People who have lost a leg below or above the knee need a foot that softens heel strike, rolls over uneven ground and gives energy back at toe-off, with no motor or battery to look after. This product is a passive, energy-storing prosthetic foot with a lifelike cover. It is sold from a catalogue to orthopaedic workshops, where a prosthetist fits it to the wearer's leg, aligns it and later services it with ordinary hand tools.

The foot goes into everyday shoes and meets rain, sweat and grit. Water must run out of it. The cover needs toes, a skin-like surface and a tidy edge to which the soft leg cover can be bonded.

It is a premium product: buyers pay for low weight and a good gait, though waste still counts. The maker is an established prosthetics firm with machining, sheet-metal, composite, plastics, rubber, casting, textile and finishing capacity, in house or at regular suppliers.

| Need | Target or limit |
|---|---|
| Wearer | up to 100 kg |
| Walking | 1,300 N peak per step, 2 million steps |
| Strength, after ISO 10328 | 2,240 N proof and 3,360 N ultimate, on heel and forefoot separately, leaning 15° and 20° from the leg |
| Size | left foot, size 26 (260 mm), shoe with 10 mm heel |
| Width at the ball | at most 115 mm |
| Height, sole to top of connector | at most 130 mm |
| Mass with cover | at most 850 g |
| Ankle travel | at least 10° toes down, 4° toes up, 3° to each side |
| Leg connector | standard male pyramid: dome radius 25.3 mm, 17 mm across flats, 11.5 mm high, faces leaning in 14° |
| Volume | 1,500 a year |

---

**What one step asks**

I measure from the floor under the ankle. The heel load lands 43 mm behind it and the forefoot load 118 mm ahead. A 10 mm shoe heel over those 161 mm means that the foot leans back 3.5° on a flat floor. With the test angles, the heel load then stands 11.5° from vertical and the forefoot load 23.5°.

With the ankle's centre at 56 mm, the forefoot load has a lever of 0.917 × 118 − 0.399 × 56 = 86 mm. At 3,360 N that is 289 N m, the hardest moment at the ankle.

**An ankle that bends instead of turning**

A pinned ankle with rubber blocks is the obvious alternative. With blocks 35 mm from the pin, 289 N m becomes 8.3 kN, or 8 MPa on a 25 × 40 mm block. Rubber that carries the whole ankle moment loses part of every step as heat, and the pin wears.

I use a C-shaped spring, open at the rear, between the leg connector and a long base spring. It is 71 mm across and 40 mm wide, which fits under the height limit. Both springs are carbon-epoxy laminate, taken as 72 GPa and 900 MPa in bending.

**Why the C has two leaves**

The heel load acts 61 mm from the front of the C, so each step puts 79 N m there. Two free leaves, 4 and 4.5 mm thick, have a second moment of 40 × (4³ + 4.5³) / 12 = 517 mm⁴. The thicker one sees 79,400 × 2.25 / 517 = 345 MPa. A single leaf of the same stiffness would be 5.4 mm thick and see about 410 MPa.

A 1 mm phenolic spacer at each end keeps the leaves apart. Nothing is bonded, so past the clamps the leaves can slide on the spacers.

At the ultimate heel load the same sum gives 893 MPa, which leaves no margin. A polyurethane bumper behind the C therefore meets the adapter from 6° toes down and shares the load up to 12°. What stress then remains in the leaves has still to be worked out.

**Soft at the heel, firm at the toe**

A forefoot load of 1,300 N puts 75 N m on the front of the C, almost the same as the heel does. A C that yields nicely at heel strike would therefore sag as far at push-off. Thickening it would spoil the heel.

A control ring across the rear opening solves this, because it acts in one direction only. Its journals lie 17.7 mm apart at rest and 21.1 mm apart at 5° toes up, where it comes taut. A slot in its acetal insert lets it go slack at heel strike.

I estimate its pull at 1.0 kN in walking and 3.6 kN at the ultimate load. The ring is stainless steel 420, hardened to 40 HRC. Bronze bushes, 10 mm across, spread the pull over the insert: 3,600 / (10 × 5.4) = 67 MPa. That is close to what enclosed acetal bears, about 70 MPa.

**A forefoot that stiffens late**

The base spring tapers from 7.2 mm in its saddle to 3 mm at the ball and 2 mm at the toe. Under the ultimate load the saddle sees up to 362 N m on a section 55 mm wide. At 6.2 mm that would be 6 × 362,000 / (55 × 6.2²) = 1,030 MPa, which fails. A rubber wedge above the blade would help, but I estimate that 890 MPa of the laminate's 900 could remain if the load stays at the ball.

At 7.2 mm the same sum gives 760 MPa with no help from the wedge. The price is a saddle 1.6 times as stiff from the first newton, so I go no thicker and leave the rest to the wedge. As the blade bends, it comes to rest on the wedge's belly, and the wedge leans on the C. What this takes off the peak is a reserve that I don't count on.

The spring keeps its full thickness for 35 mm ahead of the saddle, and only then tapers. At the wedge's nose, where it is free, it is 5.3 mm thick and 62 mm wide: 155 N m gives about 530 MPa.

**Two clamps and a post**

At the top, one M10 bolt passes through a pressure plate, both leaves and the adapter into the pyramid. At 40 N m it pulls with about 40 / (0.2 × 0.010) = 20 kN. Its head is reached through the open side of the C.

At the bottom, two M8 bolts join the rear post, base spring, saddle shim and C to a clamp inside the C. They lie 35° behind the leg's axis. Nylon sleeves and sealant keep the steel off the carbon, which would otherwise corrode it.

The post carries the ring's rear journal, 35 mm above its root. The taut ring pulls 29° upward, so 3.15 kN acts forward and bends the root with 109 N m: 6 × 109,000 / (35 × 8.9²) = 236 MPa. The post's foot, 6.8 mm thick at the bolts, leans on the spring's tail, and I estimate up to 380 MPa there. Aluminium 7075-T6, which yields at about 500 MPa, bears both; the adapter and both clamp pieces use it too. A ribbed heel element of PA6-GF30 under the post takes heel strike directly.

**A cover that grips and drains**

The TPU shell has a 2.3 mm skin and 3 mm of sole under the module. A cup grips the heel element, ledges snap over the base spring and ribs hold its toe. Drains run through heel element and sole. A polypropylene cap snaps under the shell's lip and gives the leg cover a flat to bond to. There are no cables or hoses.

**Making 1,500 a year**

The base spring's plies are cured in a heated mould, so its edges have 1° of draft. The leaves are wrapped on a mandrel and parted. PPS-GF40 springs are moulded for trials only and must never carry a wearer.

Adapter, clamp pieces and ring are milled, which needs no dedicated tooling. The pyramid and journals are turned, milled and hardened, the bronze bushes only turned. The post's side outline is constant enough to extrude; the bar is sawn and only flanks, fork and holes are machined. Spacers and shim are cut flat and formed.

Shell, cap, heel element and insert justify injection moulds, because their ribs, toes and snaps would be slow to make otherwise. Wedge and bumper are moulded in rubber, the wedge directly round the shim. Bolts, heel screw and sleeves are bought.

**Assembly and service**

1. Spacers and inner leaf slide into the outer leaf, then adapter, pyramid and upper clamp go on.
2. This ankle is set on the wedge and base spring. Sleeves and lower clamp follow.
3. The ring goes in with its front journal. The post, with its bumper, slides on from behind and the saddle bolts are tightened.
4. The rear journal, heel element and heel screw finish the module. It enters the shell toe first, then the cap snaps on.

The journals are screwed in, not pressed, so they and the bushes can be renewed. Spanners, a hexagon key and a screwdriver undo every screw; setting them again also takes a torque wrench and thread locker.

**Check against the brief**

- **Wearer, walking and life:** to be tested. I estimate up to 440 MPa of 900 in the leaves at each step, and 2 million steps need a fatigue test.
- **Proof and ultimate load:** to be tested. The insert has almost no margin at the ultimate, and the shim's tail may take a permanent set there. Before release, ring, insert, rear bush and the post's slot for them must become wider, and the tail's bending be calculated. The control ring's bending has to be proven too. If the base spring snaps, its wearer falls, so it is 7.2 mm thick in and just ahead of the saddle: by the sum above it sees 760 MPa of its 900 there even if the wedge carries nothing. That sum leaves out the two 10 mm sleeve holes; the moment that reaches them must be found. Whether less is enough with the wedge has still to be worked out, since every added ply stiffens the forefoot.
- **Size and heel:** met, about 260 mm long and set for a 10 mm heel.
- **Width:** met, about 100 mm of 115.
- **Height:** met, about 118 mm of 130, including the sole.
- **Mass:** met as drawn, about 770 g of 850. My own budget was 695 g, so it is 75 g over that, which shell and metal pieces must still lose.
- **Ankle travel:** there is room for 12° toes down, 5° toes up and 4° to each side, against 10°, 4° and 3°. The angles reached under load are to be tested. I estimate only 7° toes down in walking and 9° at proof load. If the buyer, whom I have yet to ask, needs 10° there, the C must be softer. Toes up with full roll, the adapter pushes the cap's edge aside by about 0.2 mm, so its opening must be widened.
- **Connector:** met, drawn to the given sizes: dome radius 25.3 mm, 17 mm across flats, 11.5 mm high, 14°.
- **Water and leg cover:** drains are there, and their flow is to be tested. So is the bond to the cap, because polypropylene takes glue only after priming. Toes and nails are drawn, but a skin grain must still be added to the shell's mould.
- **Sweat and grit:** open. Only anodising parts the aluminium from the carbon, so a glass ply or sealant must be added between them. Wear by grit is to be tested.
- **Volume:** the processes suit 1,500 a year.
- **Cost:** not costed. The moulds and hand-laid springs are where the money goes.

design.py (build123d, millimetres) builds the pieces and their assembly, and ends with product, the parts list, where each made piece names the folder of its shop programs. Its other words: bodies: what moves as one, the first standing still; joins: how the copies of a body hold; joints: a tree, each at 0 in the pose drawn; stops: copies that meet at the end of a range; loops: pins that close a linkage; springs: their two ends; order: each copy with the way it comes from, and how far; show: about six seconds of the product at work; along: threaded on before the wire is fixed; flexes: a piece that bends as the hinge; in_place: wound, tied or threaded where it sits; limbs: a latch, tab or flap that bends as part of its piece; carries: the load of its use; yearly: how many are made in a year; spec: the ratings, loads, sizes and flows of such a product; drives: what moves each axis; tools: tool points with their payload. Part 1 of 2:

FILE: design.py
"""Passive energy-storing prosthetic foot, left, size 26: the spring module, and beside it the cosmetic shell with its cap."""
import math
from functools import cache

from build123d import *


# The ankle axis runs along x through the centre of the C-spring. Angles round it count from the heel side (+y) upward.
ANKLE_Z = 56
BEND_Y = -25  # the C opens and closes about a line so far ahead of its centre
LEAN = 3.5  # built for a 10 mm heel, the foot leans back so far on a flat floor
SADDLE_ANGLE = 35  # the saddle bolts lie so far behind the leg's axis
TOES_DOWN, TOES_UP, ROLL = 12, 5, 4
FOREFOOT_UP, FOREFOOT_Y = 12, -90  # the thin blade of the base spring, ahead of the wedge, bends so far
DRAFT, LEAD_IN = 1, 0.4

# ISO 10328 for such a wearer: the peak of each step, the proof and the ultimate load, and how the load leans on the heel and on the forefoot
WEARER_KG, WALKING_NEWTONS, PROOF_NEWTONS, ULTIMATE_NEWTONS, HEEL_TEST, FOREFOOT_TEST = 100, 1300, 2240, 3360, 15, 20

# The base spring and both leaves are laid up from carbon-epoxy prepreg: 72 GPa and 900 MPa in bending. Their faces are 0/90 twill;
LAMINATE, STAND_IN = "carbon-epoxy laminate", "PPS-GF40"
PLY, FACE_PLY, CORE_PLIES = 0.25, "twill 0/90", ("tape 0", "tape 0", "fabric +-45")
CURE_CELSIUS, CURE_MINUTES, CURE_BAR = 130, 90, 6

# C-spring: two leaves, held apart by a spacer at each end. Nothing is bonded: the bolts clamp leaves and spacers dry,
# and past the clamps the leaves may slide on the spacers, which are of a bearing laminate
C_WIDTH, LEAF_CHAMFER = 40, 0.3
C_OUTER, C_INNER = 35.5, 26
OUTER_LEAF, LEAF_GAP = 4, 1
GAP_OUTER = C_OUTER - OUTER_LEAF
GAP_INNER = GAP_OUTER - LEAF_GAP
C_TOP_END, C_LOW_END = 45, -7
UPPER_SPACER_END, LOWER_SPACER_END = 125, -119
UPPER_SPACER_FROM = C_TOP_END + 1  # short of the adapter's hook, which bears on the outer leaf alone
RING_NOTCH = 10.5  # the control ring dips into this notch in the lower end at heel strike

# Bolts and journals
UPPER_BOLT, UPPER_BOLT_LENGTH, UPPER_HOLE = 10, 35, 10.5  # a ring spanner reaches its hexagon head through the open side of the C
SADDLE_BOLT, SADDLE_BOLT_LENGTH, SADDLE_HOLE = 8, 35, 8.5
SADDLE_BOLT_X = 9.5
# A nylon sleeve keeps each saddle bolt off the carbon, and lines up the base spring, the shim and the C
SLEEVE_HOLE, SLEEVE_D, SLEEVE_BORE, SLEEVE_LENGTH, SLEEVE_PLAY = 10, 9.8, 8.2, 18, 0.3
HEEL_SCREW, HEEL_SCREW_LENGTH, HEEL_SCREW_Y = 5, 12, 43
# A journal goes in from the inner side. Its shank bears in both cheeks, and its threaded tip draws its shoulder down in the outer one.
JOURNAL_SEAT, JOURNAL_PLAY, JOURNAL_SHANK = 5, 0.03, 17.5
JOURNAL_THREAD, JOURNAL_PITCH, JOURNAL_TIP, JOURNAL_CHAMFER = 4, 0.7, 6.5, 0.5
JOURNAL_NECK, JOURNAL_RELIEF, JOURNAL_SLOT, JOURNAL_SLOT_DEPTH = 3, 1.2, 0.8, 1.4
JOURNAL_LEAD, JOURNAL_LEAD_DROP, FRONT_SHOULDER_X, REAR_SHOULDER_X = 1, 0.2, 8.5, 6.2
BUSH_D, BUSH_CHAMFER, BUSH_PLAY = 10, 0.3, 0.4  # a bronze bush on each journal spreads the ring's pull over the insert
FRONT_JOURNAL_R, FRONT_JOURNAL_ANGLE = 39, 26
REAR_JOURNAL = (53, 66)

# Adapter: the dome mates with a standard prosthetic pyramid receiver (sphere R25.3)
DOME_R, DOME_Z = 25.3, 24.5
SKIRT_R, SKIRT_SLOPE, SKIRT_BLEND, TAIL_R = 20.5, 30, 6, 43.5
SKIRT_Z = DOME_Z + math.sqrt(DOME_R**2 - SKIRT_R**2)
NOSE_R, NOSE_SLOPE, NOSE_ANGLE, NOSE_LIP = 24.5, 53, 137, 3.5
NOSE_HALF, NOSE_CORNER_Y, NOSE_CORNER, FACET_SLOPE = 14, -14, 4, 59
LUG_R, LUG_FROM, LUG_TO, LUG_TAPER = 4.5, 215, 395, 10
HOOK_R, HOOK_TIP, TAIL_BLEND = 31, 1, 12
HOOK_ROOT, LEAF_NOSE = 2.1, 2.2  # the hook's root is round for the end mill, and the leaf's end clears it
FORK_SLOT, FORK_R, FORK_CENTRE = 8, 25, (40, 7.5)  # leaves the ring room when the foot rolls

# Pyramid: standard four-sided male pyramid, 17 across flats, faces leaning in by 14 degrees
COLLAR_D, COLLAR_DEPTH = 23.5, 3
COLLAR_Z = DOME_Z + math.sqrt(DOME_R**2 - (COLLAR_D / 2) ** 2)
SPIGOT_FLATS, SPIGOT_CORNER, SPIGOT_DEPTH = 16, 4.5, 4
SEAT_PLAY, FLOOR_PLAY = 0.12, 0.3
PYRAMID_HEIGHT, PYRAMID_FLATS, PYRAMID_LEAN, PYRAMID_ROOT = 11.5, 17, 14, 3
HEAD_D, HEAD_CROWN, HEAD_BAND, NECK_D, NECK_Z, NECK_ROOT = 21, 1.5, 1.5, 18, 3, 2.4
PYRAMID_SINK = 12

# Clamp pieces
PLATE_FLAT, PLATE_TIP = 20, 0.8
CLAMP_WIDTH, CLAMP_FLAT, CLAMP_LAND, CLAMP_SPAN, CLAMP_TIP, CLAMP_SHOULDER = 38, 16, 9, 40, 0.8, 14
# The shim lies bare in the wedge's tongue and takes the bolts' load. Its flat tail is moulded into the wedge and keyed by three holes
SHIM_WIDTH, SHIM_FROM, SHIM_TAIL, SHIM_BARE_Y = 33, -88, 20, -7
SHIM_KEY, SHIM_KEY_AT, SHIM_KEY_PITCH = 5, 14, 10

# Base spring
TONGUE = 2
SADDLE_R = C_OUTER + TONGUE
SPRING_SADDLE, SPRING_BALL, SPRING_TOE = 7.2, 3, 2
SADDLE_FROM, SADDLE_TO = -80, -40
SADDLE_RUN = 35  # under the wedge's belly the spring runs straight on from the saddle with all its plies, and only then tapers
BALL_Y, TOE_Y, TOE_RISE = -118, -172, 5
TAIL_Y, TAIL_BEND, TAIL_RISE, TAIL_BEVEL = 48.5, 15, 8, 3
SPRING_OUTLINE = [(20, 53), (27.5, 35), (31, 10), (33, -18), (37, -47), (43.5, -79), (45, -104), (41.5, -127), (31, -148), (15, -164), (-2, -171),
                  (-18, -164), (-26, -145), (-27, -120), (-23, -92), (-21, -55), (-22, -18), (-24, 12), (-23, 35), (-18, 53)]

# Dorsiflexion wedge: a block of cast polyurethane rubber, 95 Shore A, bonded to the shim in the mould
WEDGE_HALF, CRADLE_R, TONGUE_END = 20.5, 47, -26
WEDGE_NOSE, WEDGE_SLOPE, WEDGE_CHIN, WEDGE_CREST = (-66.5, 25.5), 55, 8, 55
RIDGE_R, RIDGE_OVAL, RIDGE_FLAT, WING_R, WING_HEIGHT, FLARE_HEIGHT = 23, 1.55, 0.2, 29, 6, 16
WING_CORNER = 1.5
WEDGE_WALL, WEDGE_RIB, WEDGE_POCKET_Y = 4, 3, (-60, -41)
# Load on the ball lays the base spring against the wedge's closed belly and presses its bolster on the C
BELLY_R, BELLY_ARC = 1000, 2.2
BOLSTER_HALF, BOLSTER_R, BOLSTER_END = 17, 35.7, -135

# Rear post: its foot lies under the saddle and takes the bolts' heads, its fork carries the control ring
POST_FOOT_HALF, POST_FOOT_FROM, POST_TOE_Z, POST_SOLE_Z, BOLT_FACE = 20, -76, 7, 19, 51.5
POST_HALF, POST_WAIST_Z, POST_FLANK_R, POST_TOP_Z = 17.5, 28, 125, 71  # from the waist up each flank is one arc, which carries on the edge of the base spring
POST_DEPTH, POST_TOP_BEVEL, POST_ROOT = 9, 2, 4.2
POST_SLOT, POST_SLOT_Z = 6.4, 46.5
POST_STEP_Y = 43.5

# Heel bumper: polyurethane rubber, 90 Shore A. It stands on the base spring's tail, buttoned into the post, and the ring dips between
# its two horns. These meet the adapter's lugs at BUMPER_FROM degrees toes down, and hold the ultimate load within the ankle's range
BUMPER_FROM, BUMPER_HALF, BUMPER_FRONT, BUMPER_BACK_Z = 6, 15, 35.5, 50
CRADLE_PLAY, CRADLE_END, HORN_TOP, HORN_GAP, HORN_ROOT_Z, HORN_EDGE = 0.5, -35, 2, 9, 46, 1
STEM_D, STEM_Z, STEM_BARB, STEM_HEAD = 5, 42, 0.7, 3

# Heel element: its walls and ribs stand under the post's foot all round, and the foot's slope keeps it from turning
HEEL_FRONT, HEEL_BACK, HEEL_HALF, HEEL_BACK_R, HEEL_FLANK = 11.5, 59, 20.5, 14, 35
HEEL_WALL, HEEL_EDGE, HEEL_CORNER = 2.5, 5, 7
HEEL_RIB, HEEL_BOSS, HEEL_BORE, HEEL_SEAT, HEEL_MOUTH = 1.5, 12.5, 9, 3, 1.2
POCKET_CORNER, POCKET_FLOOR = 2, 1.3
HEEL_DRAINS = [(SADDLE_BOLT_X, 24, 5), (4.5, 51.5, 3)]  # x to each side, y and diameter: each pocket drains through its floor and the shell's sole

# Control ring and its insert: a wide round end on the post, and a narrow one in the adapter's fork
RING_WIDTH, RING_R, RING_CENTRE = 6, 11.5, 2
RING_FRONT_R, OPENING_R, OPENING_CENTRE, OPENING_FRONT_R = 8.7, 7.4, 1, 6.5
# The insert is a hard bearing liner of acetal, 1.4 thick behind each bush, which the steel ring backs all round
INSERT_GRIP, INSERT_SLOT, INSERT_CUP, SLOT_SPARE = 0.05, 10.5, 10.1, 1
INSERT_RIM, INSERT_WEB, INSERT_ROOT, INSERT_LEAD_IN = 1.4, 2, 0.6, 0.3  # a pocket in each face cores out the bridge between the bushes
GATE_FLAT_Z = -7  # a flat on the insert keeps its gate's stub off the ring

# Foot shell. Its skin hangs on ribs that run from the edge of the sole up to the rim.
# Each rib has ten levels; the last lies on the rim, which falls toward the heel.
SHELL_AT, SHELL_TURN = (-122, -53, 0), -4
RIM_Z, RIM_SLOPE = 95, 7
SHELL_WALL, RIM_WIDTH, RIM_DEPTH = 2.3, 3.5, 3
SHELL_RIBS = [
    [(7, 50, 0), (6, 66, 0), (5, 74, 12), (3, 77, 22), (1, 77, 34), (2, 76, 47), (2, 73, 60), (3, 71, 72), (5, 67, 82), (7, 65)],  # back of the heel
    [(24, 43, 0), (30, 55, 0), (33, 60, 12), (32, 61, 21), (29, 59, 33), (26, 58, 46), (25, 57, 59), (23, 56, 72), (23, 53, 81), (24, 52)],  # outer heel
    [(32, 23, 0), (41, 25, 0), (43, 25, 8), (42, 25, 19), (40, 25, 32), (39, 25, 45), (39, 26, 58), (40, 26, 71), (39, 25, 83), (39, 26)],  # under the outer ankle bone
    [(31, -18, 0), (39, -18, 0), (43, -18, 9), (42, -17, 20), (41, -14, 32), (42, -10, 45), (43, -6, 58), (44, -3, 73), (46, -2, 85), (47, 0)],  # outer waist
    [(38, -60, 0), (49, -61, 0), (52, -61, 8), (50, -60, 18), (47, -54, 31), (44, -45, 43), (39, -37, 57), (39, -28, 71), (39, -23, 86), (39, -21)],  # outer midfoot
    [(48, -98, 0), (62, -106, 0), (62, -106, 8), (60, -102, 17), (54, -93, 26), (45, -80, 36), (38, -64, 53), (30, -47, 68), (29, -37, 87), (30, -36)],  # outer ball
    [(39, -127, 0), (47, -144, 1), (47, -145, 7), (49, -141, 13), (48, -125, 18), (44, -109, 28), (33, -85, 46), (24, -58, 67), (21, -47, 88), (23, -45)],  # side of the little toe
    [(28, -138, 0), (33, -153, 1), (35, -154, 8), (35, -149, 12), (36, -138, 16), (36, -121, 26), (27, -95, 45), (18, -63, 68), (16, -51, 88), (17, -50)],  # cleft between the fifth and fourth toes
    [(19, -150, 0), (22, -171, 1), (22, -171, 7), (20, -165, 12), (18, -150, 16), (20, -129, 27), (15, -99, 48), (10, -65, 71), (10, -53, 89), (10, -50)],  # cleft between the fourth and third toes
    [(6, -155, 0), (9, -180, 2), (9, -182, 7), (7, -176, 12), (5, -156, 15), (5, -131, 28), (4, -99, 50), (5, -66, 72), (5, -52, 89), (4, -50)],  # cleft between the third and second toes
    [(-8, -154, 0), (-9, -177, 2), (-8, -180, 7), (-8, -176, 13), (-11, -156, 18), (-10, -130, 28), (-6, -98, 46), (-1, -64, 71), (1, -50, 88), (-1, -47)],  # cleft beside the big toe
    [(-21, -152, 0), (-30, -179, 1), (-32, -185, 8), (-31, -182, 17), (-26, -159, 20), (-22, -128, 27), (-14, -94, 42), (-7, -61, 68), (-4, -48, 88), (-5, -44)],  # tip of the big toe
    [(-27, -140, 0), (-37, -154, 0), (-38, -157, 8), (-38, -155, 16), (-32, -140, 22), (-29, -116, 30), (-22, -88, 43), (-13, -56, 66), (-9, -43, 87), (-10, -40)],  # side of the big toe
    [(-27, -108, 0), (-39, -112, 0), (-41, -113, 9), (-39, -112, 20), (-34, -102, 28), (-29, -87, 39), (-23, -67, 51), (-19, -46, 67), (-18, -36, 86), (-17, -31)],  # inner ball
    [(-2, -58, 0), (-19, -58, 3), (-31, -58, 15), (-34, -56, 21), (-32, -52, 32), (-30, -44, 44), (-27, -35, 57), (-26, -26, 72), (-26, -18, 85), (-24, -14)],  # arch
    [(-5, -14, 0), (-21, -13, 2), (-30, -13, 13), (-32, -12, 22), (-32, -9, 33), (-31, -5, 45), (-31, 1, 58), (-31, 4, 72), (-30, 8, 85), (-29, 10)],  # under the inner ankle bone
    [(-17, 27, 0), (-27, 28, 0), (-31, 29, 9), (-32, 30, 20), (-32, 31, 32), (-30, 33, 46), (-29, 34, 59), (-27, 35, 72), (-25, 34, 83), (-22, 32)],  # inner heel
    [(-9, 45, 0), (-18, 57, 0), (-22, 63, 12), (-24, 64, 22), (-24, 65, 34), (-23, 65, 47), (-20, 64, 60), (-17, 61, 72), (-11, 57, 82), (-6, 53)],  # inner back of the heel
]
# A toe swells out of the skin between two ribs: the ribs of its one side, its crest and its other side, and how far it stands out at each half level.
TOES = [
    ((5.8, 6.6, 7), (0, 0, 1, 3.5, 5.5, 4, 4.5, 4, 2, 0.5, 0)),
    ((7, 7.7, 8), (0, 0, 1.5, 5, 6.5, 5.5, 6, 6.5, 6, 2.5, 0)),
    ((8, 8.5, 9), (0, 0, 1.5, 4.5, 6, 6.5, 6.5, 7, 6.5, 2.5, 0)),
    ((9, 9.5, 10), (0, 0, 2, 5, 7.5, 6.5, 6.5, 7, 6.5, 3, 0)),
    ((10, 10.6, 12.3), (0, 0, 2, 4.5, 8, 8.5, 8.5, 5.5, 5.5, 3.5, 1)),
]
# The clefts are sharp between the toes and open out toward the instep: the power of a toe's flank at each half level.
CLEFT_FLARE = (0.8, 0.8, 0.8, 0.8, 0.75, 0.75, 0.75, 0.75, 0.85, 1.1, 1.3, 1.5)
# A nail is D-shaped: it is sunk at its root and runs out over the toe's tip.
# The middle of its root, how it tips forward and outward and turns, its width, the radius of the root's corners, and its crown across the toe.
SMALL_NAILS = [
    ((0.5, -176.5, 15.6), (23, 5, 0), 17, 6.5, 13),
    ((14, -171.5, 15.6), (23, 3, 3), 16, 6.5, 13),
    ((27, -160, 15.3), (18, 12, 6), 14, 6, 10),
    ((39.5, -148, 14), (25, 12, 8), 11, 5, 8),
]
NAIL_OVAL = 3  # along the toe a small nail's crown is so many times flatter
BIG_NAIL_AT, BIG_NAIL_TILT, BIG_NAIL_WIDTH, BIG_NAIL_CORNER = (-22, -169, 19.6), (3, 4, 0), 24, 8
BIG_NAIL_MIDDLE, BIG_NAIL_FLAT, BIG_NAIL_BLEND, BIG_NAIL_SLOPE = 6, 8.5, 12, 26  # the big nail is flat about its middle, and rolls off into the toe's tip
NAIL_BEVEL, NAIL_FOLD, NAIL_DROP, NAIL_RUN = 38, 4, 5, 8  # the skin folds down to the nail at this angle, from so far above its root to so far below, and runs on past its tip
TOE_CORE = 0.7  # the hollow follows so much of each toe's swell

# The module's seat in the shell: a cup for the heel, ledges that snap over the base spring's edges, a bed for the ball and a slot for the toe
MODULE_AT = (4.5, -2, 3)  # where the module's origin lies in the shell when it is worn: on 3 mm of sole
GRIP = 0.3  # the soft seat is drawn so far into the module
SEAT_REACH, TOE_ROOM = 70, 20  # pads and ribs run on so far, into the skin
CUP_HEIGHT, CUP_SLOPE, CUP_WALL, CUP_MOUTH, CUP_TROUGH = 5.5, 6, 3.5, 1, 9
CUP_RIB_Y, BED_Y, SEAT_RIB = (22, 42), -104, 2.4
LEDGE_ANGLE, LEDGE_LENGTH, LEDGE_X, LEDGE_TIP, LEDGE_RAMP = -65, 7, (-21, 27), 1.5, 50
TOE_RIB_X, TOE_GUIDE_X, TOE_SLOT_Y, BED_END = (-14, 0, 14), -27.5, -142, -152
KEEL_X, KEEL_WIDTH = 8, 16  # a keel as thick as the bed feeds the heel's pad in the mould
SPRUE_Y, SPRUE_D, SPRUE_STUB = -135, 3, 0.2  # the sprue enters the bed from below, and is trimmed to a stub
SOLE_DRAIN, DRAIN_SPARE = (24, -70, 5), 1  # one more drain lies under the waist, and those under the heel are so much wider than its own

# Connection cap
CAP_FLANGE, CAP_WEB, CAP_EDGE, CAP_STEP = 3, 1.3, 0.6, 0.3
CAP_SKIRT, CAP_BEAD, CAP_LEAD, CAP_PLAY = 1.2, 1, 2.8, 0.2
CAP_GAP_Y, CAP_NOTCH = (-29, 45), 12  # the skirt is open along the inner side for the adapter
CAP_OPENING = [(-13.5, -24.5, 10), (30.5, -28.5, 9), (33.5, 8, 40), (32.5, 28.5, 8), (-8.5, 39, 2), (-17, 24, 30), (-20.5, 4, 40)]  # x, y and radius of each corner
ARROW_AT, ARROW_R, ARROW_BAR = (7.5, -45), 2, (1, 3)  # a small sunk arrow points to the toes

LEG = Location((0, 0, ANKLE_Z), (-LEAN, 0, 0))
SADDLE = LEG * Rot(SADDLE_ANGLE, 0, 0)
ANKLE = (0, ANKLE_Z)
SADDLE_UNDER = SADDLE_R + SPRING_SADDLE
BEND = (BEND_Y, ANKLE_Z)


def polar(r, angle, centre=(0, 0)):
    return (centre[0] + r * math.cos(math.radians(angle)), centre[1] + r * math.sin(math.radians(angle)))


def tan(angle):
    return math.tan(math.radians(angle))


def front_journal(toes_up=0):
    """Where the front journal lies over the floor when the ankle is bent so far."""
    y, z = polar(FRONT_JOURNAL_R, FRONT_JOURNAL_ANGLE - LEAN, (-BEND_Y, 0))
    return polar(math.hypot(y, z), math.degrees(math.atan2(z, y)) + toes_up, BEND)


SLOT_NEAR = math.dist(BEND, REAR_JOURNAL) - math.dist(BEND, front_journal()) - SLOT_SPARE
SLOT_FAR = math.dist(front_journal(TOES_UP), REAR_JOURNAL)
RING_TILT = math.degrees(math.atan2(front_journal()[1] - REAR_JOURNAL[1], REAR_JOURNAL[0] - front_journal()[0]))
FRONT_BUSH, REAR_BUSH = FORK_SLOT - BUSH_PLAY, POST_SLOT - BUSH_PLAY
NOSE = polar(C_OUTER + NOSE_LIP, NOSE_ANGLE)
EYE = polar(FRONT_JOURNAL_R, FRONT_JOURNAL_ANGLE)
LUG_HALF = C_WIDTH / 2 - (EYE[0] - polar(C_OUTER, C_TOP_END)[0]) * tan(LUG_TAPER)
FLANK_CENTRE = (POST_HALF - POST_FLANK_R, POST_WAIST_Z)
EAR_HALF, POST_TOP_HALF = (FLANK_CENTRE[0] + math.sqrt(POST_FLANK_R**2 - (z - POST_WAIST_Z) ** 2) for z in (REAR_JOURNAL[1], POST_TOP_Z))
POST_FRONT, POST_BACK = TAIL_Y + 0.1, TAIL_Y + POST_DEPTH
TAIL_CENTRE = polar(SADDLE_R + TAIL_BEND, SADDLE_TO, ANKLE)


def arc_band(inner, outer, start, end):
    """A strip round the ankle axis, in the side view."""
    with BuildSketch(Plane.YZ) as band:
        with BuildLine():
            CenterArc((0, 0), outer, start, end - start)
            CenterArc((0, 0), inner, start, end - start)
            Line(polar(inner, start), polar(outer, start))
            Line(polar(inner, end), polar(outer, end))
        make_face()
    return band.sketch


def bolt_holes(frame, places, d):
    """Holes that leave the ankle axis along the frame's z."""
    with BuildPart() as holes:
        with BuildSketch(Plane(frame)):
            with Locations(*[(x, 0) for x in places]):
                Circle(d / 2)
        extrude(amount=BOLT_FACE + 5)
    return holes.part


def upper_hole():
    return bolt_holes(Location(), [0], UPPER_HOLE)


def saddle_holes(frame, d=SLEEVE_HOLE):
    return bolt_holes(frame * Rot(180, 0, 0), [-SADDLE_BOLT_X, SADDLE_BOLT_X], d)


def journal_seat(at, half, shoulder):
    """A journal's lead-in, its reamed seat up to the shoulder and the thread beyond; half is how far the faces lie from the middle."""
    r, thread, flare = JOURNAL_SEAT / 2, JOURNAL_THREAD / 2, 2
    with BuildPart() as seat:
        with BuildSketch(Plane((0, *at))):
            Polygon((-half - flare, 0), (half + flare, 0), (half + flare, thread), (shoulder, thread), (shoulder, r),
                    (LEAD_IN - half, r), (-half - flare, r + LEAD_IN + flare), align=None)
        revolve(axis=Axis((0, *at), (1, 0, 0)))
    return seat.part


def level_face(part, z):
    return min(part.faces().filter_by(Plane.XY), key=lambda face: abs(face.center().Z - z))


def leaf(inner, outer, start=C_TOP_END, end=360 + C_LOW_END, edge=LEAF_CHAMFER):
    with BuildPart() as part:
        extrude(arc_band(inner, outer, start, end), amount=C_WIDTH / 2, both=True)
        if edge:
            chamfer(part.edges().filter_by(GeomType.CIRCLE), edge)
        add(upper_hole(), mode=Mode.SUBTRACT)
        add(saddle_holes(Rot(SADDLE_ANGLE, 0, 0)), mode=Mode.SUBTRACT)
        add(bolt_holes(Rot(C_LOW_END - 90, 0, 0), [0], RING_NOTCH), mode=Mode.SUBTRACT)
    return part.part


def outer_leaf_side():
    with BuildSketch(Plane.YZ) as side:
        add(Plane.YZ.to_local_coords(arc_band(GAP_OUTER, C_OUTER, C_TOP_END, 360 + C_LOW_END)))
        fillet(side.vertices().sort_by_distance((*polar(C_OUTER, C_TOP_END), 0))[0], LEAF_NOSE)
    return side.sketch


def make_outer_leaf():
    with BuildPart() as part:
        add(leaf(GAP_OUTER, C_OUTER))
        extrude(outer_leaf_side(), amount=C_WIDTH, both=True, mode=Mode.INTERSECT)
    return part.part


def make_inner_leaf():
    return leaf(C_INNER, GAP_INNER)


def make_upper_spacer():
    return leaf(GAP_INNER, GAP_OUTER, UPPER_SPACER_FROM, UPPER_SPACER_END, edge=0)


def make_lower_spacer():
    return leaf(GAP_INNER, GAP_OUTER, start=360 + LOWER_SPACER_END, edge=0)


def skirt_z(r):
    return SKIRT_Z - (r - SKIRT_R) * tan(SKIRT_SLOPE)


def dome_line():
    """From the top of the dome outward, as (r, z): the sphere blends into a flat cone."""
    with BuildLine() as line:
        RadiusArc((0, DOME_Z + DOME_R), (SKIRT_R, SKIRT_Z), DOME_R)
        Line((SKIRT_R, SKIRT_Z), (2 * DOME_R, skirt_z(2 * DOME_R)))
        fillet(line.vertices().sort_by(Axis.X)[1], SKIRT_BLEND)
    return line.line


def dome_air():
    """What is cut away over the dome and its skirt, which falls more steeply in front."""
    top, far = DOME_Z + DOME_R, 2 * DOME_R
    with BuildPart() as air:
        with BuildSketch(Plane.XZ):
            with BuildLine():
                add(dome_line())
                Polyline((far, skirt_z(far)), (far, top + 1), (0, top + 1), (0, top))
            make_face()
        revolve(axis=Axis.Z)
        with BuildSketch(Plane.XZ):
            Polygon((NOSE_R - 1, skirt_z(NOSE_R) + tan(NOSE_SLOPE)), (far - 1, skirt_z(NOSE_R) - (far - 1 - NOSE_R) * tan(NOSE_SLOPE)), (far - 1, top), align=None)
        revolve(axis=Axis.Z, revolution_arc=-180)
    return air.part


def adapter_side():
    """The adapter from the side: the seat on the C-spring, the hook over its end, the lug of the front journal and the facet."""
    toe, corner, crest, top = polar(C_OUTER, NOSE_ANGLE), polar(C_OUTER, C_TOP_END), polar(TAIL_R, C_TOP_END), COLLAR_Z + 1
    facet = (NOSE[0], NOSE[1] + 0.5)
    with BuildSketch(Plane.YZ) as side:
        with BuildLine():
            RadiusArc(toe, corner, C_OUTER)
            Polyline(corner, polar(HOOK_R, C_TOP_END), polar(LUG_R, LUG_FROM, EYE))
            CenterArc(EYE, LUG_R, LUG_FROM, LUG_TO - LUG_FROM)
            Polyline(polar(LUG_R, LUG_TO, EYE), crest, (crest[0], top), (facet[0] + (top - facet[1]) / tan(FACET_SLOPE), top), facet, NOSE, toe)
        make_face()
        for point, r in ((corner, HOOK_ROOT), (polar(HOOK_R, C_TOP_END), HOOK_TIP), (crest, TAIL_BLEND)):
            fillet(side.vertices().sort_by_distance((*point, 0))[0], r)
    return side.sketch


def adapter_plan():
    half, start, back = C_WIDTH / 2, polar(C_OUTER, C_TOP_END)[0], EYE[0] + LUG_R + 0.5
    corners = [(NOSE_HALF, NOSE[0] - 0.5), (half, NOSE_CORNER_Y), (half, start), (half - (back - start) * tan(LUG_TAPER), back)]
    with BuildSketch() as plan:
        Polygon(*corners, *[(-x, y) for x, y in reversed(corners)], align=None)
        fillet(plan.vertices().filter_by(lambda corner: corner.Y < 0), NOSE_CORNER)
    return plan.sketch


def make_adapter():
    with BuildPart() as part:
        extrude(adapter_plan(), amount=COLLAR_Z + 0.5)
        extrude(adapter_side(), amount=C_WIDTH, both=True, mode=Mode.INTERSECT)
        add(dome_air(), mode=Mode.SUBTRACT)
        with BuildSketch(Plane.YZ):
            with Locations(FORK_CENTRE):
                Circle(FORK_R)
        extrude(amount=FORK_SLOT / 2, both=True, mode=Mode.SUBTRACT)
        with BuildSketch(Plane.XY.offset(COLLAR_Z - COLLAR_DEPTH)):
            Circle(COLLAR_D / 2)
        extrude(amount=2 * COLLAR_DEPTH, mode=Mode.SUBTRACT)
        with BuildSketch(Plane.XY.offset(COLLAR_Z - COLLAR_DEPTH)):
            RectangleRounded(SPIGOT_FLATS, SPIGOT_FLATS, SPIGOT_CORNER)
        extrude(amount=-SPIGOT_DEPTH - FLOOR_PLAY, mode=Mode.SUBTRACT)
        chamfer(level_face(part, COLLAR_Z - COLLAR_DEPTH).inner_wires()[0].edges(), LEAD_IN)
        add(upper_hole(), mode=Mode.SUBTRACT)
        add(journal_seat(EYE, LUG_HALF, FRONT_SHOULDER_X), mode=Mode.SUBTRACT)
    return part.part


def pyramid_flank():
    """One face of the pyramid from the side: its top, the start and end of the root radius, and the radius's centre."""
    top = (PYRAMID_FLATS / 2, PYRAMID_HEIGHT - HEAD_CROWN)
    z = PYRAMID_ROOT + 0.3
    centre = (top[0] - (top[1] - z) * tan(PYRAMID_LEAN) + PYRAMID_ROOT / math.cos(math.radians(PYRAMID_LEAN)), z)
    return (top[0] + 2 * tan(PYRAMID_LEAN), top[1] + 2), polar(PYRAMID_ROOT, 180 - PYRAMID_LEAN, centre), polar(PYRAMID_ROOT, 270, centre), centre


def pyramid_turned():
    """The turned outline as (r, z), from the top down to the collar; the root radius lies between the fifth point and the sixth."""
    collar, brim = (COLLAR_D - SEAT_PLAY) / 2, PYRAMID_HEIGHT - HEAD_CROWN
    return [(PYRAMID_SINK / 2 + 0.5, PYRAMID_HEIGHT), (HEAD_D / 2 - 1, brim + 0.4), (HEAD_D / 2, brim - 0.5), (HEAD_D / 2, brim - HEAD_BAND),
            (NECK_D / 2, NECK_Z), (collar - 0.8, 0.6), (collar, 0), (collar, LEAD_IN - COLLAR_DEPTH), (collar - LEAD_IN, -COLLAR_DEPTH)]


def spigot():
    with BuildSketch() as square:
        RectangleRounded(SPIGOT_FLATS - SEAT_PLAY, SPIGOT_FLATS - SEAT_PLAY, SPIGOT_CORNER)
    return square.sketch


def make_pyramid():
    """z = 0 is the rim of the collar, which lies flush with the dome."""
    turned = pyramid_turned()
    top, root, floor, _ = pyramid_flank()
    with BuildPart() as part:
        with BuildSketch(Plane.XZ):
            with BuildLine():
                Polyline(*turned[5:], (0, -COLLAR_DEPTH), (0, PYRAMID_HEIGHT), *turned[:5])
                RadiusArc(turned[5], turned[4], NECK_ROOT)
            make_face()
        revolve(axis=Axis.Z)
        with BuildSketch(Plane.XY.offset(-COLLAR_DEPTH)):
            add(spigot())
        extrude(amount=-SPIGOT_DEPTH)
        chamfer(part.edges().group_by(Axis.Z)[0], LEAD_IN)
        for turn in range(0, 360, 90):
            with BuildSketch(Plane.XZ.rotated((0, 0, turn))):
                with BuildLine():
                    Polyline(floor, (COLLAR_D, floor[1]), (COLLAR_D, top[1]), top, root)
                    RadiusArc(root, floor, -PYRAMID_ROOT)
                make_face()
            extrude(amount=COLLAR_D, both=True, mode=Mode.SUBTRACT)
        with Locations((0, 0, PYRAMID_HEIGHT), Location((0, 0, -COLLAR_DEPTH - SPIGOT_DEPTH), (180, 0, 0))):
            CounterSinkHole(UPPER_BOLT / 2, PYRAMID_SINK / 2, counter_sink_angle=90)
    return part.part


def pressure_plate_side():
    with BuildSketch(Plane.YZ) as side:
        Circle(C_INNER)
        split(bisect_by=Plane.XZ.offset(-PLATE_FLAT), keep=Keep.BOTTOM)
        fillet(side.vertices(), PLATE_TIP)
    return side.sketch


def make_pressure_plate():
    with BuildPart() as part:
        extrude(pressure_plate_side(), amount=C_WIDTH / 2, both=True)
        add(upper_hole(), mode=Mode.SUBTRACT)
    return part.part


def lower_clamp_side():
    tip, lip = polar(C_INNER, CLAMP_SPAN - 90), polar(C_INNER - CLAMP_TIP, CLAMP_SPAN - 90)
    with BuildSketch(Plane.YZ) as side:
        with BuildLine():
            RadiusArc((0, -C_INNER), tip, -C_INNER)
            Line(tip, lip)
            RadiusArc(lip, (CLAMP_LAND, -CLAMP_FLAT), CLAMP_SHOULDER)
            Line((CLAMP_LAND, -CLAMP_FLAT), (0, -CLAMP_FLAT))
            mirror(about=Plane.YZ)
        make_face()
    return side.sketch


def make_lower_clamp():
    with BuildPart() as part:
        extrude(lower_clamp_side(), amount=CLAMP_WIDTH / 2, both=True)
        with Locations((-SADDLE_BOLT_X, 0, -CLAMP_FLAT), (SADDLE_BOLT_X, 0, -CLAMP_FLAT)):
            CounterSinkHole(SADDLE_BOLT / 2, SADDLE_BOLT / 2 + LEAD_IN, counter_sink_angle=90)
    return part.part


def shim_tail(r, along):
    """The point so far along the shim's flat tail, on the face that leaves the saddle at r."""
    return polar(along, SHIM_FROM - 90, polar(r, SHIM_FROM, ANKLE))


def shim_side(inner=C_OUTER, outer=SADDLE_R):
    with BuildSketch(Plane.YZ) as side:
        with BuildLine():
            for r in (inner, outer):
                CenterArc(ANKLE, r, SHIM_FROM, SADDLE_TO - SHIM_FROM)
            Polyline(shim_tail(inner, 0), shim_tail(inner, SHIM_TAIL), shim_tail(outer, SHIM_TAIL), shim_tail(outer, 0))
            Line(polar(inner, SADDLE_TO, ANKLE), polar(outer, SADDLE_TO, ANKLE))
        make_face()
    return side.sketch


def make_saddle_shim():
    with BuildPart() as part:
        extrude(shim_side(), amount=SHIM_WIDTH / 2, both=True)
        add(saddle_holes(SADDLE), mode=Mode.SUBTRACT)
        with Locations(Location((0, *shim_tail(C_OUTER, SHIM_KEY_AT)), (SHIM_FROM + 90, 0, 0))):
            with GridLocations(SHIM_KEY_PITCH, 0, 3, 1):
                Hole(SHIM_KEY / 2)
    return part.part


def make_bolt_sleeve():
    with BuildPart() as part:
        with BuildSketch():
            Circle(SLEEVE_D / 2)
            Circle(SLEEVE_BORE / 2, mode=Mode.SUBTRACT)
        extrude(amount=SLEEVE_LENGTH)
    return part.part


def tail_point(depth, y):
    """The point at y on the straight tail, so deep under its upper face."""
    start = polar(TAIL_BEND - depth, 90 + TAIL_RISE, TAIL_CENTRE)
    return (y, start[1] + (y - start[0]) * tan(TAIL_RISE))


def saddle_curve(depth, start, end_y):
    """The saddle and the tail behind it, so deep under the base spring's upper face."""
    with BuildLine() as curve:
        CenterArc(ANKLE, SADDLE_R + depth, start, SADDLE_TO - start)
        bend = CenterArc(TAIL_CENTRE, TAIL_BEND - depth, 180 + SADDLE_TO, TAIL_RISE - 90 - SADDLE_TO)
        Line(polar(TAIL_BEND - depth, 90 + TAIL_RISE, TAIL_CENTRE), tail_point(depth, end_y))
    return curve.line


def spring_face(depth, ball_z, toe_z, end_y):
    """One face of the base spring from the side: the toe, the rise from the ball, the straight run under the wedge, the saddle and the tail."""
    root = polar(SADDLE_R + depth, SADDLE_FROM, ANKLE)
    taper = polar(SADDLE_RUN, SADDLE_FROM - 90, root)
    with BuildLine() as face:
        TangentArc((BALL_Y, ball_z), (TOE_Y, toe_z), tangent=(-1, 0))
        Spline((BALL_Y, ball_z), taper, tangents=[(1, 0), polar(1, SADDLE_FROM + 90)])
        Line(taper, root)
        add(saddle_curve(depth, SADDLE_FROM, end_y))
    return face.line


def spring_underside():
    with BuildLine() as under:
        add(spring_face(SPRING_SADDLE, 0, TOE_RISE, TAIL_Y - TAIL_BEVEL))
        Line(tail_point(SPRING_SADDLE, TAIL_Y - TAIL_BEVEL), tail_point(SPRING_SADDLE - TAIL_BEVEL, TAIL_Y))
    return under.line


def spring_side():
    top_end = TAIL_Y - (SPRING_SADDLE - TAIL_BEVEL) * tan(DRAFT)
    with BuildSketch(Plane.YZ) as side:
        with BuildLine():
            add(spring_underside())
            add(spring_face(0, SPRING_BALL, TOE_RISE + SPRING_TOE, top_end))
            Line((TOE_Y, TOE_RISE), (TOE_Y, TOE_RISE + SPRING_TOE))
            Line(tail_point(0, top_end), tail_point(SPRING_SADDLE - TAIL_BEVEL, TAIL_Y))
        make_face()
    return side.sketch


def spring_blank():
    """The base spring as it leaves the mould."""
    with BuildPart() as part:
        for z in (-1, ANKLE_Z):
            inset = z * tan(DRAFT)
            ways = [(Vector(b) - Vector(a)).normalized() for a, b in zip(SPRING_OUTLINE[:1] + SPRING_OUTLINE, SPRING_OUTLINE[1:] + SPRING_OUTLINE[-1:])]
            points = [(x + inset * way.Y, y - inset * way.X) for (x, y), way in zip(SPRING_OUTLINE, ways)]
            with BuildSketch(Plane.XY.offset(z)):
                with BuildLine():
                    Spline(*points)
                    Line(points[-1], points[0])
                make_face()
        loft(ruled=True)
        extrude(spring_side(), amount=60, both=True, mode=Mode.INTERSECT)
    return part.part


def make_base_spring():
    with BuildPart() as part:
        add(spring_blank())
        add(saddle_holes(SADDLE), mode=Mode.SUBTRACT)
    return part.part


WEDGE_CHIN_AT = polar(WEDGE_CHIN, WEDGE_SLOPE - 90, WEDGE_NOSE)
CRADLE_CENTRE = (0, ANKLE_Z - C_OUTER + CRADLE_R)


def wedge_underside():
    with BuildLine() as under:
        Line(WEDGE_NOSE, WEDGE_CHIN_AT)
        belly = CenterArc(polar(SADDLE_R - BELLY_R, SADDLE_FROM, ANKLE), BELLY_R, SADDLE_FROM, -BELLY_ARC)
        TangentArc(belly @ 1, WEDGE_CHIN_AT, tangent=belly % 1)
        CenterArc(ANKLE, SADDLE_R, SADDLE_FROM, TONGUE_END - SADDLE_FROM)
    return under.line


def wedge_scoop(inset):
    """What is taken off both shoulders: it leaves an oval ridge that flares out into the two wings."""
    axis = Plane((0, *polar(RIDGE_R * RIDGE_OVAL - RIDGE_FLAT, WEDGE_SLOPE - 90, WEDGE_NOSE)), x_dir=(1, 0, 0), z_dir=(0, *polar(1, WEDGE_SLOPE + 90)))
    ridge, wing, far = RIDGE_R - inset, WING_R - inset, 2 * WING_R
    with BuildPart() as scoop:
        with BuildSketch():
            with BuildLine():
                Polyline((ridge, FLARE_HEIGHT), (ridge, far), (far, far), (far, -1), (wing, -1), (wing, WING_HEIGHT - inset))
                TangentArc((ridge, FLARE_HEIGHT), (wing, WING_HEIGHT - inset), tangent=(0, -1))
            make_face()
        revolve(axis=Axis.Y, revolution_arc=-180)
        scale(by=(1, 1, (RIDGE_R * RIDGE_OVAL - inset) / ridge))
    return axis * scoop.part


def wedge_solid():
    crest_back = (-math.sqrt(CRADLE_R**2 - (CRADLE_CENTRE[1] - WEDGE_CREST) ** 2), WEDGE_CREST)
    crest_front = (WEDGE_NOSE[0] + (WEDGE_CREST - 0.5 - WEDGE_NOSE[1]) / tan(WEDGE_SLOPE), WEDGE_CREST - 0.5)
    with BuildPart() as part:
        with BuildSketch(Plane.YZ):
            with BuildLine():
                add(wedge_underside())
                Line(polar(SADDLE_R, TONGUE_END, ANKLE), polar(C_OUTER, TONGUE_END, ANKLE))
                CenterArc(ANKLE, C_OUTER, -90, TONGUE_END + 90)
                RadiusArc((0, ANKLE_Z - C_OUTER), crest_back, CRADLE_R)
                Polyline(crest_back, crest_front, WEDGE_NOSE)
            make_face()
        extrude(amount=WEDGE_HALF + 1, both=True)
        for side in (-1, 1):
            split(bisect_by=Plane((side * WEDGE_HALF, 0, ANKLE_Z - C_OUTER), z_dir=(side, 0, tan(DRAFT))), keep=Keep.BOTTOM)
        for side in (-1, 1):
            fillet(part.edges().sort_by_distance((side * WEDGE_HALF, *polar(WEDGE_CHIN / 2, WEDGE_SLOPE - 90, WEDGE_NOSE)))[0], WING_CORNER)
        add(wedge_scoop(0), mode=Mode.SUBTRACT)
        with BuildSketch(Plane.YZ):
            with BuildLine():
                face = CenterArc((0, ANKLE_Z - C_OUTER + BOLSTER_R), BOLSTER_R, -90, BOLSTER_END + 90)
                back = CenterArc(CRADLE_CENTRE, CRADLE_R + 1, -90, BOLSTER_END + 90)
                Line(face @ 0, back @ 0)
                Line(face @ 1, back @ 1)
            make_face()
        extrude(amount=BOLSTER_HALF, both=True)
    return part.part


def shim_window(inner=C_OUTER - TONGUE, outer=SADDLE_R + TONGUE):
    """Where the mould shuts on the shim and leaves it bare, between two radii."""
    with BuildPart() as window:
        extrude(shim_side(inner, outer), amount=SHIM_WIDTH / 2, both=True)
        split(bisect_by=Plane.XZ.offset(-SHIM_BARE_Y), keep=Keep.BOTTOM)
    return window.part


def wedge_pockets():
    """Three pockets core the nose out from below, ahead of the belly."""
    front, back = WEDGE_POCKET_Y
    width = (2 * (WEDGE_HALF - WEDGE_WALL - WEDGE_RIB)) / 3
    with BuildPart() as pockets:
        with BuildSketch(Plane.XY.offset(ANKLE_Z - SADDLE_UNDER)):
            with Locations((0, (front + back) / 2)):
                with GridLocations(width + WEDGE_RIB, 0, 3, 1):
                    RectangleRounded(width, back - front, 2)
        extrude(amount=C_OUTER, taper=DRAFT)
        with BuildSketch(Plane.YZ):
            with Locations(CRADLE_CENTRE):
                Circle(CRADLE_R + WEDGE_WALL)
        extrude(amount=WEDGE_HALF, both=True, mode=Mode.SUBTRACT)
        add(wedge_scoop(WEDGE_WALL), mode=Mode.SUBTRACT)
        split(bisect_by=Plane((0, *polar(WEDGE_WALL, WEDGE_SLOPE - 90, WEDGE_NOSE)), z_dir=(0, *polar(1, WEDGE_SLOPE + 90))), keep=Keep.BOTTOM)
    return pockets.part


def make_dorsiflexion_wedge():
    with BuildPart() as part:
        add(wedge_solid())
        add(wedge_pockets(), mode=Mode.SUBTRACT)
        add(shim_window(), mode=Mode.SUBTRACT)
        add(make_saddle_shim(), mode=Mode.SUBTRACT)
    return part.part


def post_sole(front, back):
    """The underside of the post's foot: its toe, the face for the bolts' heads, and the sole."""
    y, z = polar(BOLT_FACE, SADDLE_ANGLE - LEAN - 90, ANKLE)
    slope = [(y + (height - z) / tan(SADDLE_ANGLE - LEAN), height) for height in (POST_TOE_Z, POST_SOLE_Z)]
    with BuildLine() as sole:
        FilletPolyline((front, POST_TOE_Z), *slope, (back, POST_SOLE_Z), radius=POST_ROOT)
    return sole.line

def post_side():
    front, back = POST_FRONT, POST_BACK
    toe, root = polar(SADDLE_UNDER, POST_FOOT_FROM, ANKLE), tail_point(SPRING_SADDLE, front)
    with BuildSketch(Plane.YZ) as side:
        with BuildLine():
            add(saddle_curve(SPRING_SADDLE, POST_FOOT_FROM, front))
            Polyline(root, (front, POST_TOP_Z - POST_TOP_BEVEL), (front + POST_TOP_BEVEL, POST_TOP_Z), (back, POST_TOP_Z), (back, POST_SOLE_Z))
            add(post_sole(toe[0], back))
            Line((toe[0], POST_TOE_Z), toe)
        make_face()
        fillet(side.vertices().sort_by_distance((*root, 0))[0], POST_ROOT)
    return side.sketch


def post_front():
    waist, top = (POST_HALF, POST_WAIST_Z), (POST_TOP_HALF, POST_TOP_Z)
    with BuildSketch(Plane.XZ) as front:
        with BuildLine():
            Polyline((0, 0), (POST_HALF, 0), waist)
            RadiusArc(top, waist, POST_FLANK_R)
            Polyline(top, (POST_SLOT / 2, POST_TOP_Z), (POST_SLOT / 2, POST_SLOT_Z), (0, POST_SLOT_Z))
            mirror(about=Plane.YZ)
        make_face()
        fillet([v for v in front.vertices() if v.Y == POST_SLOT_Z], POST_SLOT / 2 - 0.1)
    return front.sketch


def make_rear_post():
    with BuildPart() as part:
        extrude(post_side(), amount=POST_FOOT_HALF, both=True)
        with BuildSketch(Plane.XZ.offset(-POST_STEP_Y)):
            Rectangle(4 * POST_HALF, 4 * POST_TOP_Z)
            add(Plane.XZ.to_local_coords(post_front()), mode=Mode.SUBTRACT)
        extrude(amount=-TAIL_Y, mode=Mode.SUBTRACT)
        add(saddle_holes(SADDLE, SADDLE_HOLE), mode=Mode.SUBTRACT)
        add(journal_seat(REAR_JOURNAL, EAR_HALF, REAR_SHOULDER_X), mode=Mode.SUBTRACT)
        with Locations(Location((0, POST_BACK, STEM_Z), (-90, 0, 0))):
            Hole(STEM_D / 2)
        with Locations(Location((0, HEEL_SCREW_Y, POST_SOLE_Z), (180, 0, 0))):
            Hole(HEEL_SCREW / 2)
    return part.part


def bumper_side():
    """From the side: its sole on the tail, its back against the post, and the cradle that meets the adapter's lugs."""
    lug, r = front_journal(-BUMPER_FROM), LUG_R + CRADLE_PLAY
    centre = (lug[0], lug[1] + CRADLE_PLAY)
    lip, crest = (BUMPER_FRONT, centre[1] - math.sqrt(r**2 - (centre[0] - BUMPER_FRONT) ** 2)), polar(r, CRADLE_END, centre)
    with BuildSketch(Plane.YZ) as side:
        with BuildLine():
            Polyline(lip, tail_point(0, BUMPER_FRONT), tail_point(0, POST_FRONT), (POST_FRONT, BUMPER_BACK_Z), (crest[0] + HORN_TOP, crest[1]), crest)
            RadiusArc(crest, lip, r)
        make_face()
        fillet(side.vertices().group_by(Axis.Y)[-1], HORN_EDGE)
    return side.sketch


def make_heel_bumper():
    stem = STEM_D / 2
    with BuildPart() as part:
        extrude(bumper_side(), amount=BUMPER_HALF, both=True)
        with BuildSketch(Plane.XZ):
            with Locations((0, HORN_ROOT_Z)):
                RectangleRounded(HORN_GAP, POST_TOP_Z, 2 * HORN_EDGE, align=(Align.CENTER, Align.MIN))
        extrude(amount=-POST_BACK, mode=Mode.SUBTRACT)
        with BuildSketch(Plane.XY.offset(STEM_Z)):
            Polygon((0, POST_FRONT), (stem, POST_FRONT), (stem, POST_BACK), (stem + STEM_BARB, POST_BACK), (stem + STEM_BARB, POST_BACK + STEM_BARB),
                    (stem - STEM_BARB, POST_BACK + STEM_HEAD), (0, POST_BACK + STEM_HEAD), align=None)
        revolve(axis=Axis((0, 0, STEM_Z), (0, 1, 0)))
    return part.part


def heel_drains(spare=0):
    with BuildSketch() as drains:
        for x, y, d in HEEL_DRAINS:
            with Locations((-x, y), (x, y)):
                Circle((d + spare) / 2)
    return drains.sketch


def heel_plan(inset):
    half, front, r = HEEL_HALF - inset, HEEL_FRONT + inset, HEEL_BACK_R - inset
    centre = (0, HEEL_BACK - HEEL_BACK_R)
    shoulder = polar(r, HEEL_FLANK, centre)
    waist = (half, shoulder[1] - (half - shoulder[0]) / tan(HEEL_FLANK))
    with BuildSketch() as plan:
        with BuildLine():
            Polyline(shoulder, waist, (half, front), (-half, front), (-half, waist[1]), (-shoulder[0], shoulder[1]))
            CenterArc(centre, r, HEEL_FLANK, 180 - 2 * HEEL_FLANK)
        make_face()
        fillet(plan.vertices().group_by(Axis.Y)[1], 2 * HEEL_BACK_R - inset)
        fillet(plan.vertices().group_by(Axis.Y)[0], HEEL_CORNER - inset)
    return plan.sketch


def heel_tub(inset):
    """The heel element's outside, or what lies so far inside it, before the rim is cut; it tapers toward the floor."""
    with BuildPart() as tub:
        with BuildSketch(Plane.XY.offset(POST_SOLE_Z + 1)):
            add(heel_plan(inset))
        extrude(amount=POST_SOLE_Z + 1 - inset, dir=(0, 0, -1), taper=DRAFT)
        fillet(tub.edges().group_by(Axis.Z)[0], HEEL_EDGE - inset)
    return tub.part


def heel_hollow():
    """Four pockets with round corners, between the wall, the screw's boss and two crossed ribs."""
    with BuildPart() as hollow:
        with BuildSketch(Plane.XY.offset(POST_SOLE_Z + 1)):
            add(heel_plan(HEEL_WALL + POCKET_CORNER))
            with Locations((0, HEEL_SCREW_Y)):
                Circle(HEEL_BOSS / 2 + POCKET_CORNER, mode=Mode.SUBTRACT)
                for turn in (0, 90):
                    Rectangle(4 * HEEL_HALF, HEEL_RIB + 2 * POCKET_CORNER, rotation=turn, mode=Mode.SUBTRACT)
            offset(amount=POCKET_CORNER)
        extrude(amount=POST_SOLE_Z + 1 - HEEL_WALL, dir=(0, 0, -1), taper=DRAFT)
        fillet(hollow.edges().group_by(Axis.Z)[0], POCKET_FLOOR)
    return hollow.part


def make_heel_element():
    with BuildPart() as part:
        add(heel_tub(0))
        with BuildSketch(Plane.YZ):
            with BuildLine():
                add(post_sole(0, HEEL_BACK + 1))
                Polyline((HEEL_BACK + 1, POST_SOLE_Z), (HEEL_BACK + 1, ANKLE_Z), (0, ANKLE_Z), (0, POST_TOE_Z))
            make_face()
        extrude(amount=2 * HEEL_HALF, both=True, mode=Mode.SUBTRACT)
        add(heel_hollow(), mode=Mode.SUBTRACT)
        with Locations((0, HEEL_SCREW_Y, 0)):
            Cone(HEEL_BORE / 2 + 0.2, HEEL_BORE / 2, POST_SOLE_Z - HEEL_SEAT, align=(Align.CENTER, Align.CENTER, Align.MIN), mode=Mode.SUBTRACT)
            Hole(HEEL_SCREW / 2 + 0.25)
        fillet(level_face(part, 0).inner_wires()[0].edges(), HEEL_MOUTH)
        extrude(heel_drains(), amount=HEEL_EDGE, mode=Mode.SUBTRACT)
    return part.part


def socket_screw(d, length, head, key):
    with BuildPart() as part:
        Cylinder(head / 2, d, align=(Align.CENTER, Align.CENTER, Align.MIN))
        Cylinder(d / 2, length, align=(Align.CENTER, Align.CENTER, Align.MAX))
        chamfer(part.edges().sort_by(Axis.Z)[0], 0.6)
        with BuildSketch(Plane.XY.offset(d)):
            RegularPolygon(key / 2, 6, major_radius=False)
        extrude(amount=-0.55 * d, mode=Mode.SUBTRACT)
    return part.part


def make_heel_screw():
    return socket_screw(HEEL_SCREW, HEEL_SCREW_LENGTH, 8.5, 4)


def pear(centre, r, far, small):
    """A wide round end and a narrow one, whose centres lie so far ahead of the rear journal."""
    rear, front = (-centre, 0), (-far, 0)
    flank = 90 + math.degrees(math.asin((r - small) / (far - centre)))
    with BuildSketch() as outline:
        with BuildLine():
            CenterArc(rear, r, -flank, 2 * flank)
            CenterArc(front, small, flank, 360 - 2 * flank)
            for angle in (-flank, flank):
                Line(polar(r, angle, rear), polar(small, angle, front))
        make_face()
    return outline.sketch


def ring_outside():
    """The rear journal is the origin, and the ring reaches forward along -y."""
    return Plane.YZ * pear(RING_CENTRE, RING_R, SLOT_FAR, RING_FRONT_R)


def ring_opening(inset=0):
    return Plane.YZ * pear(OPENING_CENTRE, OPENING_R - inset, SLOT_FAR, OPENING_FRONT_R - inset)


def make_control_ring():
    with BuildPart() as part:
        extrude(ring_outside(), amount=RING_WIDTH / 2, both=True)
        extrude(ring_opening(), amount=RING_WIDTH, both=True, mode=Mode.SUBTRACT)
    return part.part


def bush_ways(wall=0):
    """The seat of the rear bush and the slot for the front one, which narrows to cup it at its far end, with so much wall round them."""
    with BuildSketch() as ways:
        Circle(BUSH_D / 2 - INSERT_GRIP + wall)
        add(pear(SLOT_NEAR, INSERT_SLOT / 2 + wall, SLOT_FAR - (INSERT_CUP - BUSH_D) / 2, INSERT_CUP / 2 + wall))
    return ways.sketch


def make_ring_insert():
    with BuildPart() as part:
        extrude(ring_opening(-INSERT_GRIP), amount=RING_WIDTH / 2, both=True)
        extrude(Plane.YZ * bush_ways(), amount=RING_WIDTH, both=True, mode=Mode.SUBTRACT)
        split(bisect_by=Plane.XY.offset(GATE_FLAT_Z))
        chamfer([edge for face in part.faces().filter_by(Axis.X) for edge in face.edges()], INSERT_LEAD_IN)
        with BuildSketch(Plane.YZ.offset(INSERT_WEB / 2)) as pocket:
            add(Plane.YZ.to_local_coords(ring_opening(INSERT_RIM)))
            add(bush_ways(INSERT_RIM), mode=Mode.SUBTRACT)
            fillet([v for v in pocket.vertices() if abs(v.Y) > INSERT_SLOT / 2], INSERT_ROOT)
        extrude(amount=RING_WIDTH, mode=Mode.SUBTRACT)
        split(bisect_by=Plane.YZ)
        mirror(about=Plane.YZ)
    return part.part


def bush(length):
    with BuildPart() as part:
        Cylinder(BUSH_D / 2, length)
        chamfer(part.edges().filter_by(GeomType.CIRCLE), BUSH_CHAMFER)
        Hole(JOURNAL_SEAT / 2)
    return part.part


def make_front_bush():
    return bush(FRONT_BUSH)


def make_rear_bush():
    return bush(REAR_BUSH)


RIM = Location((0, 0, RIM_Z), (-RIM_SLOPE, 0, 0))
LEVELS = len(SHELL_RIBS[0]) - 1
CLEFTS = range(7, 11)
FINE = 16  # steps across a toe
SECTIONS = [0, 1 / 8, *(k / 4 for k in range(1, 4 * LEVELS + 1))]  # the levels that the skin is lofted through, closer where it leaves the sole


def blend(values, t):
    """The value at t on the smooth closed curve (a cubic B-spline) that the values steer."""
    k, f = int(t // 1), t % 1
    weights = ((1 - f) ** 3, 3 * f**3 - 6 * f**2 + 4, -3 * f**3 + 3 * f**2 + 3 * f + 1, f**3)
    terms = [values[(k - 1 + i) % len(values)] * (weight / 6) for i, weight in enumerate(weights)]
    return sum(terms[1:], terms[0])


@cache
def level_points(level):
    """Where each rib is at that level. A rib is carried straight on past both its ends."""
    ribs = [[*map(Vector, rib[:-1]), Vector(*rib[-1], RIM_Z - rib[-1][1] * tan(RIM_SLOPE))] for rib in SHELL_RIBS]
    return [blend([*rib, rib[-1] * 2 - rib[-2], rib[-1] * 3 - rib[-2] * 2, rib[0] * 2 - rib[1]], level) for rib in ribs]


def skin(rib, level, lift):
    """The point that lies so far outside the smooth skin."""
    around = blend(level_points(level), rib + 0.01) - blend(level_points(level), rib - 0.01)
    up = blend(level_points(level + 0.01), rib) - blend(level_points(level - 0.01), rib)
    return blend(level_points(level), rib) + up.cross(around).normalized() * lift


def toe_swell(rib, level, hollow):
    """A toe is round toward a cleft, and fades into the side of the foot; its core is lower, and fades to both sides."""
    for (start, crest, end), swell in TOES:
        if start < rib < end:
            side = start if rib < crest else end
            off = (rib - crest) / (side - crest)
            height, fading = blend([*swell, *[0] * 2 * LEVELS], 2 * level), math.cos(off * math.pi / 2) ** 2
            flare = blend([*CLEFT_FLARE, *CLEFT_FLARE[::-1]], 2 * level)
            return height * (TOE_CORE * fading if hollow else (1 - off**2) ** flare if side in CLEFTS else fading)
    return 0


def shell_section(level, hollow):
    """The outline of the shell, or of its hollow, at that level."""
    steps = [FINE // (1 + hollow) if 6 <= k <= 10 else 4 for k in range(len(SHELL_RIBS))]
    ribs = [k + i / count for k, count in enumerate(steps) for i in range(count)]
    lifts = [sum(weight * toe_swell(rib + k / FINE, level, hollow) for k, weight in ((-1, 1), (0, 4), (1, 1))) / 6 - SHELL_WALL * hollow for rib in ribs]
    points = [skin(rib, level, lift) for rib, lift in zip(ribs, lifts)]
    if level in (0, LEVELS):
        points = [point.project_to_plane(Plane(RIM) if level else Plane.XY.offset(SHELL_WALL * hollow)) for point in points]
    return Wire([Edge.make_spline(points, periodic=True, parameters=[*ribs, len(SHELL_RIBS)])])


def rim_loft(*steps):
    """A body with the outline of the shell's rim, in the rim's own frame: each step is (inset, height)."""
    ribs = [k / 2 for k in range(2 * len(SHELL_RIBS))]
    rim = lambda rib: Plane(RIM).to_local_coords(blend(level_points(LEVELS), rib))
    inward = [(rim(rib + 0.01) - rim(rib - 0.01)).cross(Vector(0, 0, 1)).normalized() for rib in ribs]
    with BuildPart() as body:
        for inset, z in steps:
            with BuildSketch(Plane.XY.offset(z)):
                with BuildLine():
                    add(Edge.make_spline([rim(rib) + way * inset for rib, way in zip(ribs, inward)], periodic=True, parameters=[*ribs, len(SHELL_RIBS)]))
                make_face()
        loft(ruled=True)
    return body.part


def nail_fold(width, corner):
    """The bevelled D in which a nail lies; it runs from the nail's root at the origin along -y."""
    length = width + NAIL_RUN
    with BuildPart() as fold:
        for z in (-NAIL_DROP, NAIL_FOLD):
            flare = z * tan(NAIL_BEVEL)
            with BuildSketch(Plane.XY.offset(z)):
                with Locations((0, -length / 2)):
                    RectangleRounded(width + 2 * flare, length + 2 * flare, corner + flare)
        loft(ruled=True)
    return fold.part


def small_nail(at, tilt, width, corner, crown):
    """What is taken off a small toe to leave its nail."""
    oval = NAIL_OVAL * crown
    with BuildPart() as dish:
        add(nail_fold(width, corner))
        with BuildSketch(Plane.XZ):
            with Locations((0, crown - 2 * oval)):
                Circle(crown)
        revolve(axis=Axis((0, 0, -oval), (1, 0, 0)), mode=Mode.SUBTRACT)
    return Location(at, tilt) * dish.part


def big_nail(under=0):
    """What is taken off the big toe to leave its nail, or off its hollow so deep under it."""
    middle, brim = (0, -BIG_NAIL_MIDDLE, 0), (BIG_NAIL_FLAT, 0)
    foot = polar(BIG_NAIL_WIDTH, -BIG_NAIL_SLOPE, brim)
    with BuildPart() as dish:
        with Locations((0, under / 2)):
            add(nail_fold(BIG_NAIL_WIDTH + under, BIG_NAIL_CORNER))
        with BuildSketch(Plane(middle, x_dir=(0, 1, 0), z_dir=(1, 0, 0))):
            with BuildLine():
                FilletPolyline((0, 0), brim, foot, radius=BIG_NAIL_BLEND)
                Polyline(foot, (0, foot[1]), (0, 0))
            make_face()
        revolve(axis=Axis(middle, (0, 0, 1)), mode=Mode.SUBTRACT)
    return Location(BIG_NAIL_AT, BIG_NAIL_TILT) * Pos(0, 0, -under) * dish.part


@cache
def shell_outside():
    with BuildPart() as part:
        add(Solid.make_loft([shell_section(level, False) for level in SECTIONS]))
        for dish in (big_nail(), *(small_nail(*nail) for nail in SMALL_NAILS)):
            add(dish, mode=Mode.SUBTRACT)
    return part.part


def toe_face(ball_z, toe_z):
    """From the ball forward along one face of the base spring, and on past its tip."""
    with BuildLine() as face:
        TangentArc((BALL_Y, ball_z), (TOE_Y, toe_z), tangent=(-1, 0))
        Line((TOE_Y, toe_z), (TOE_Y - TOE_ROOM, toe_z))
    return face.line
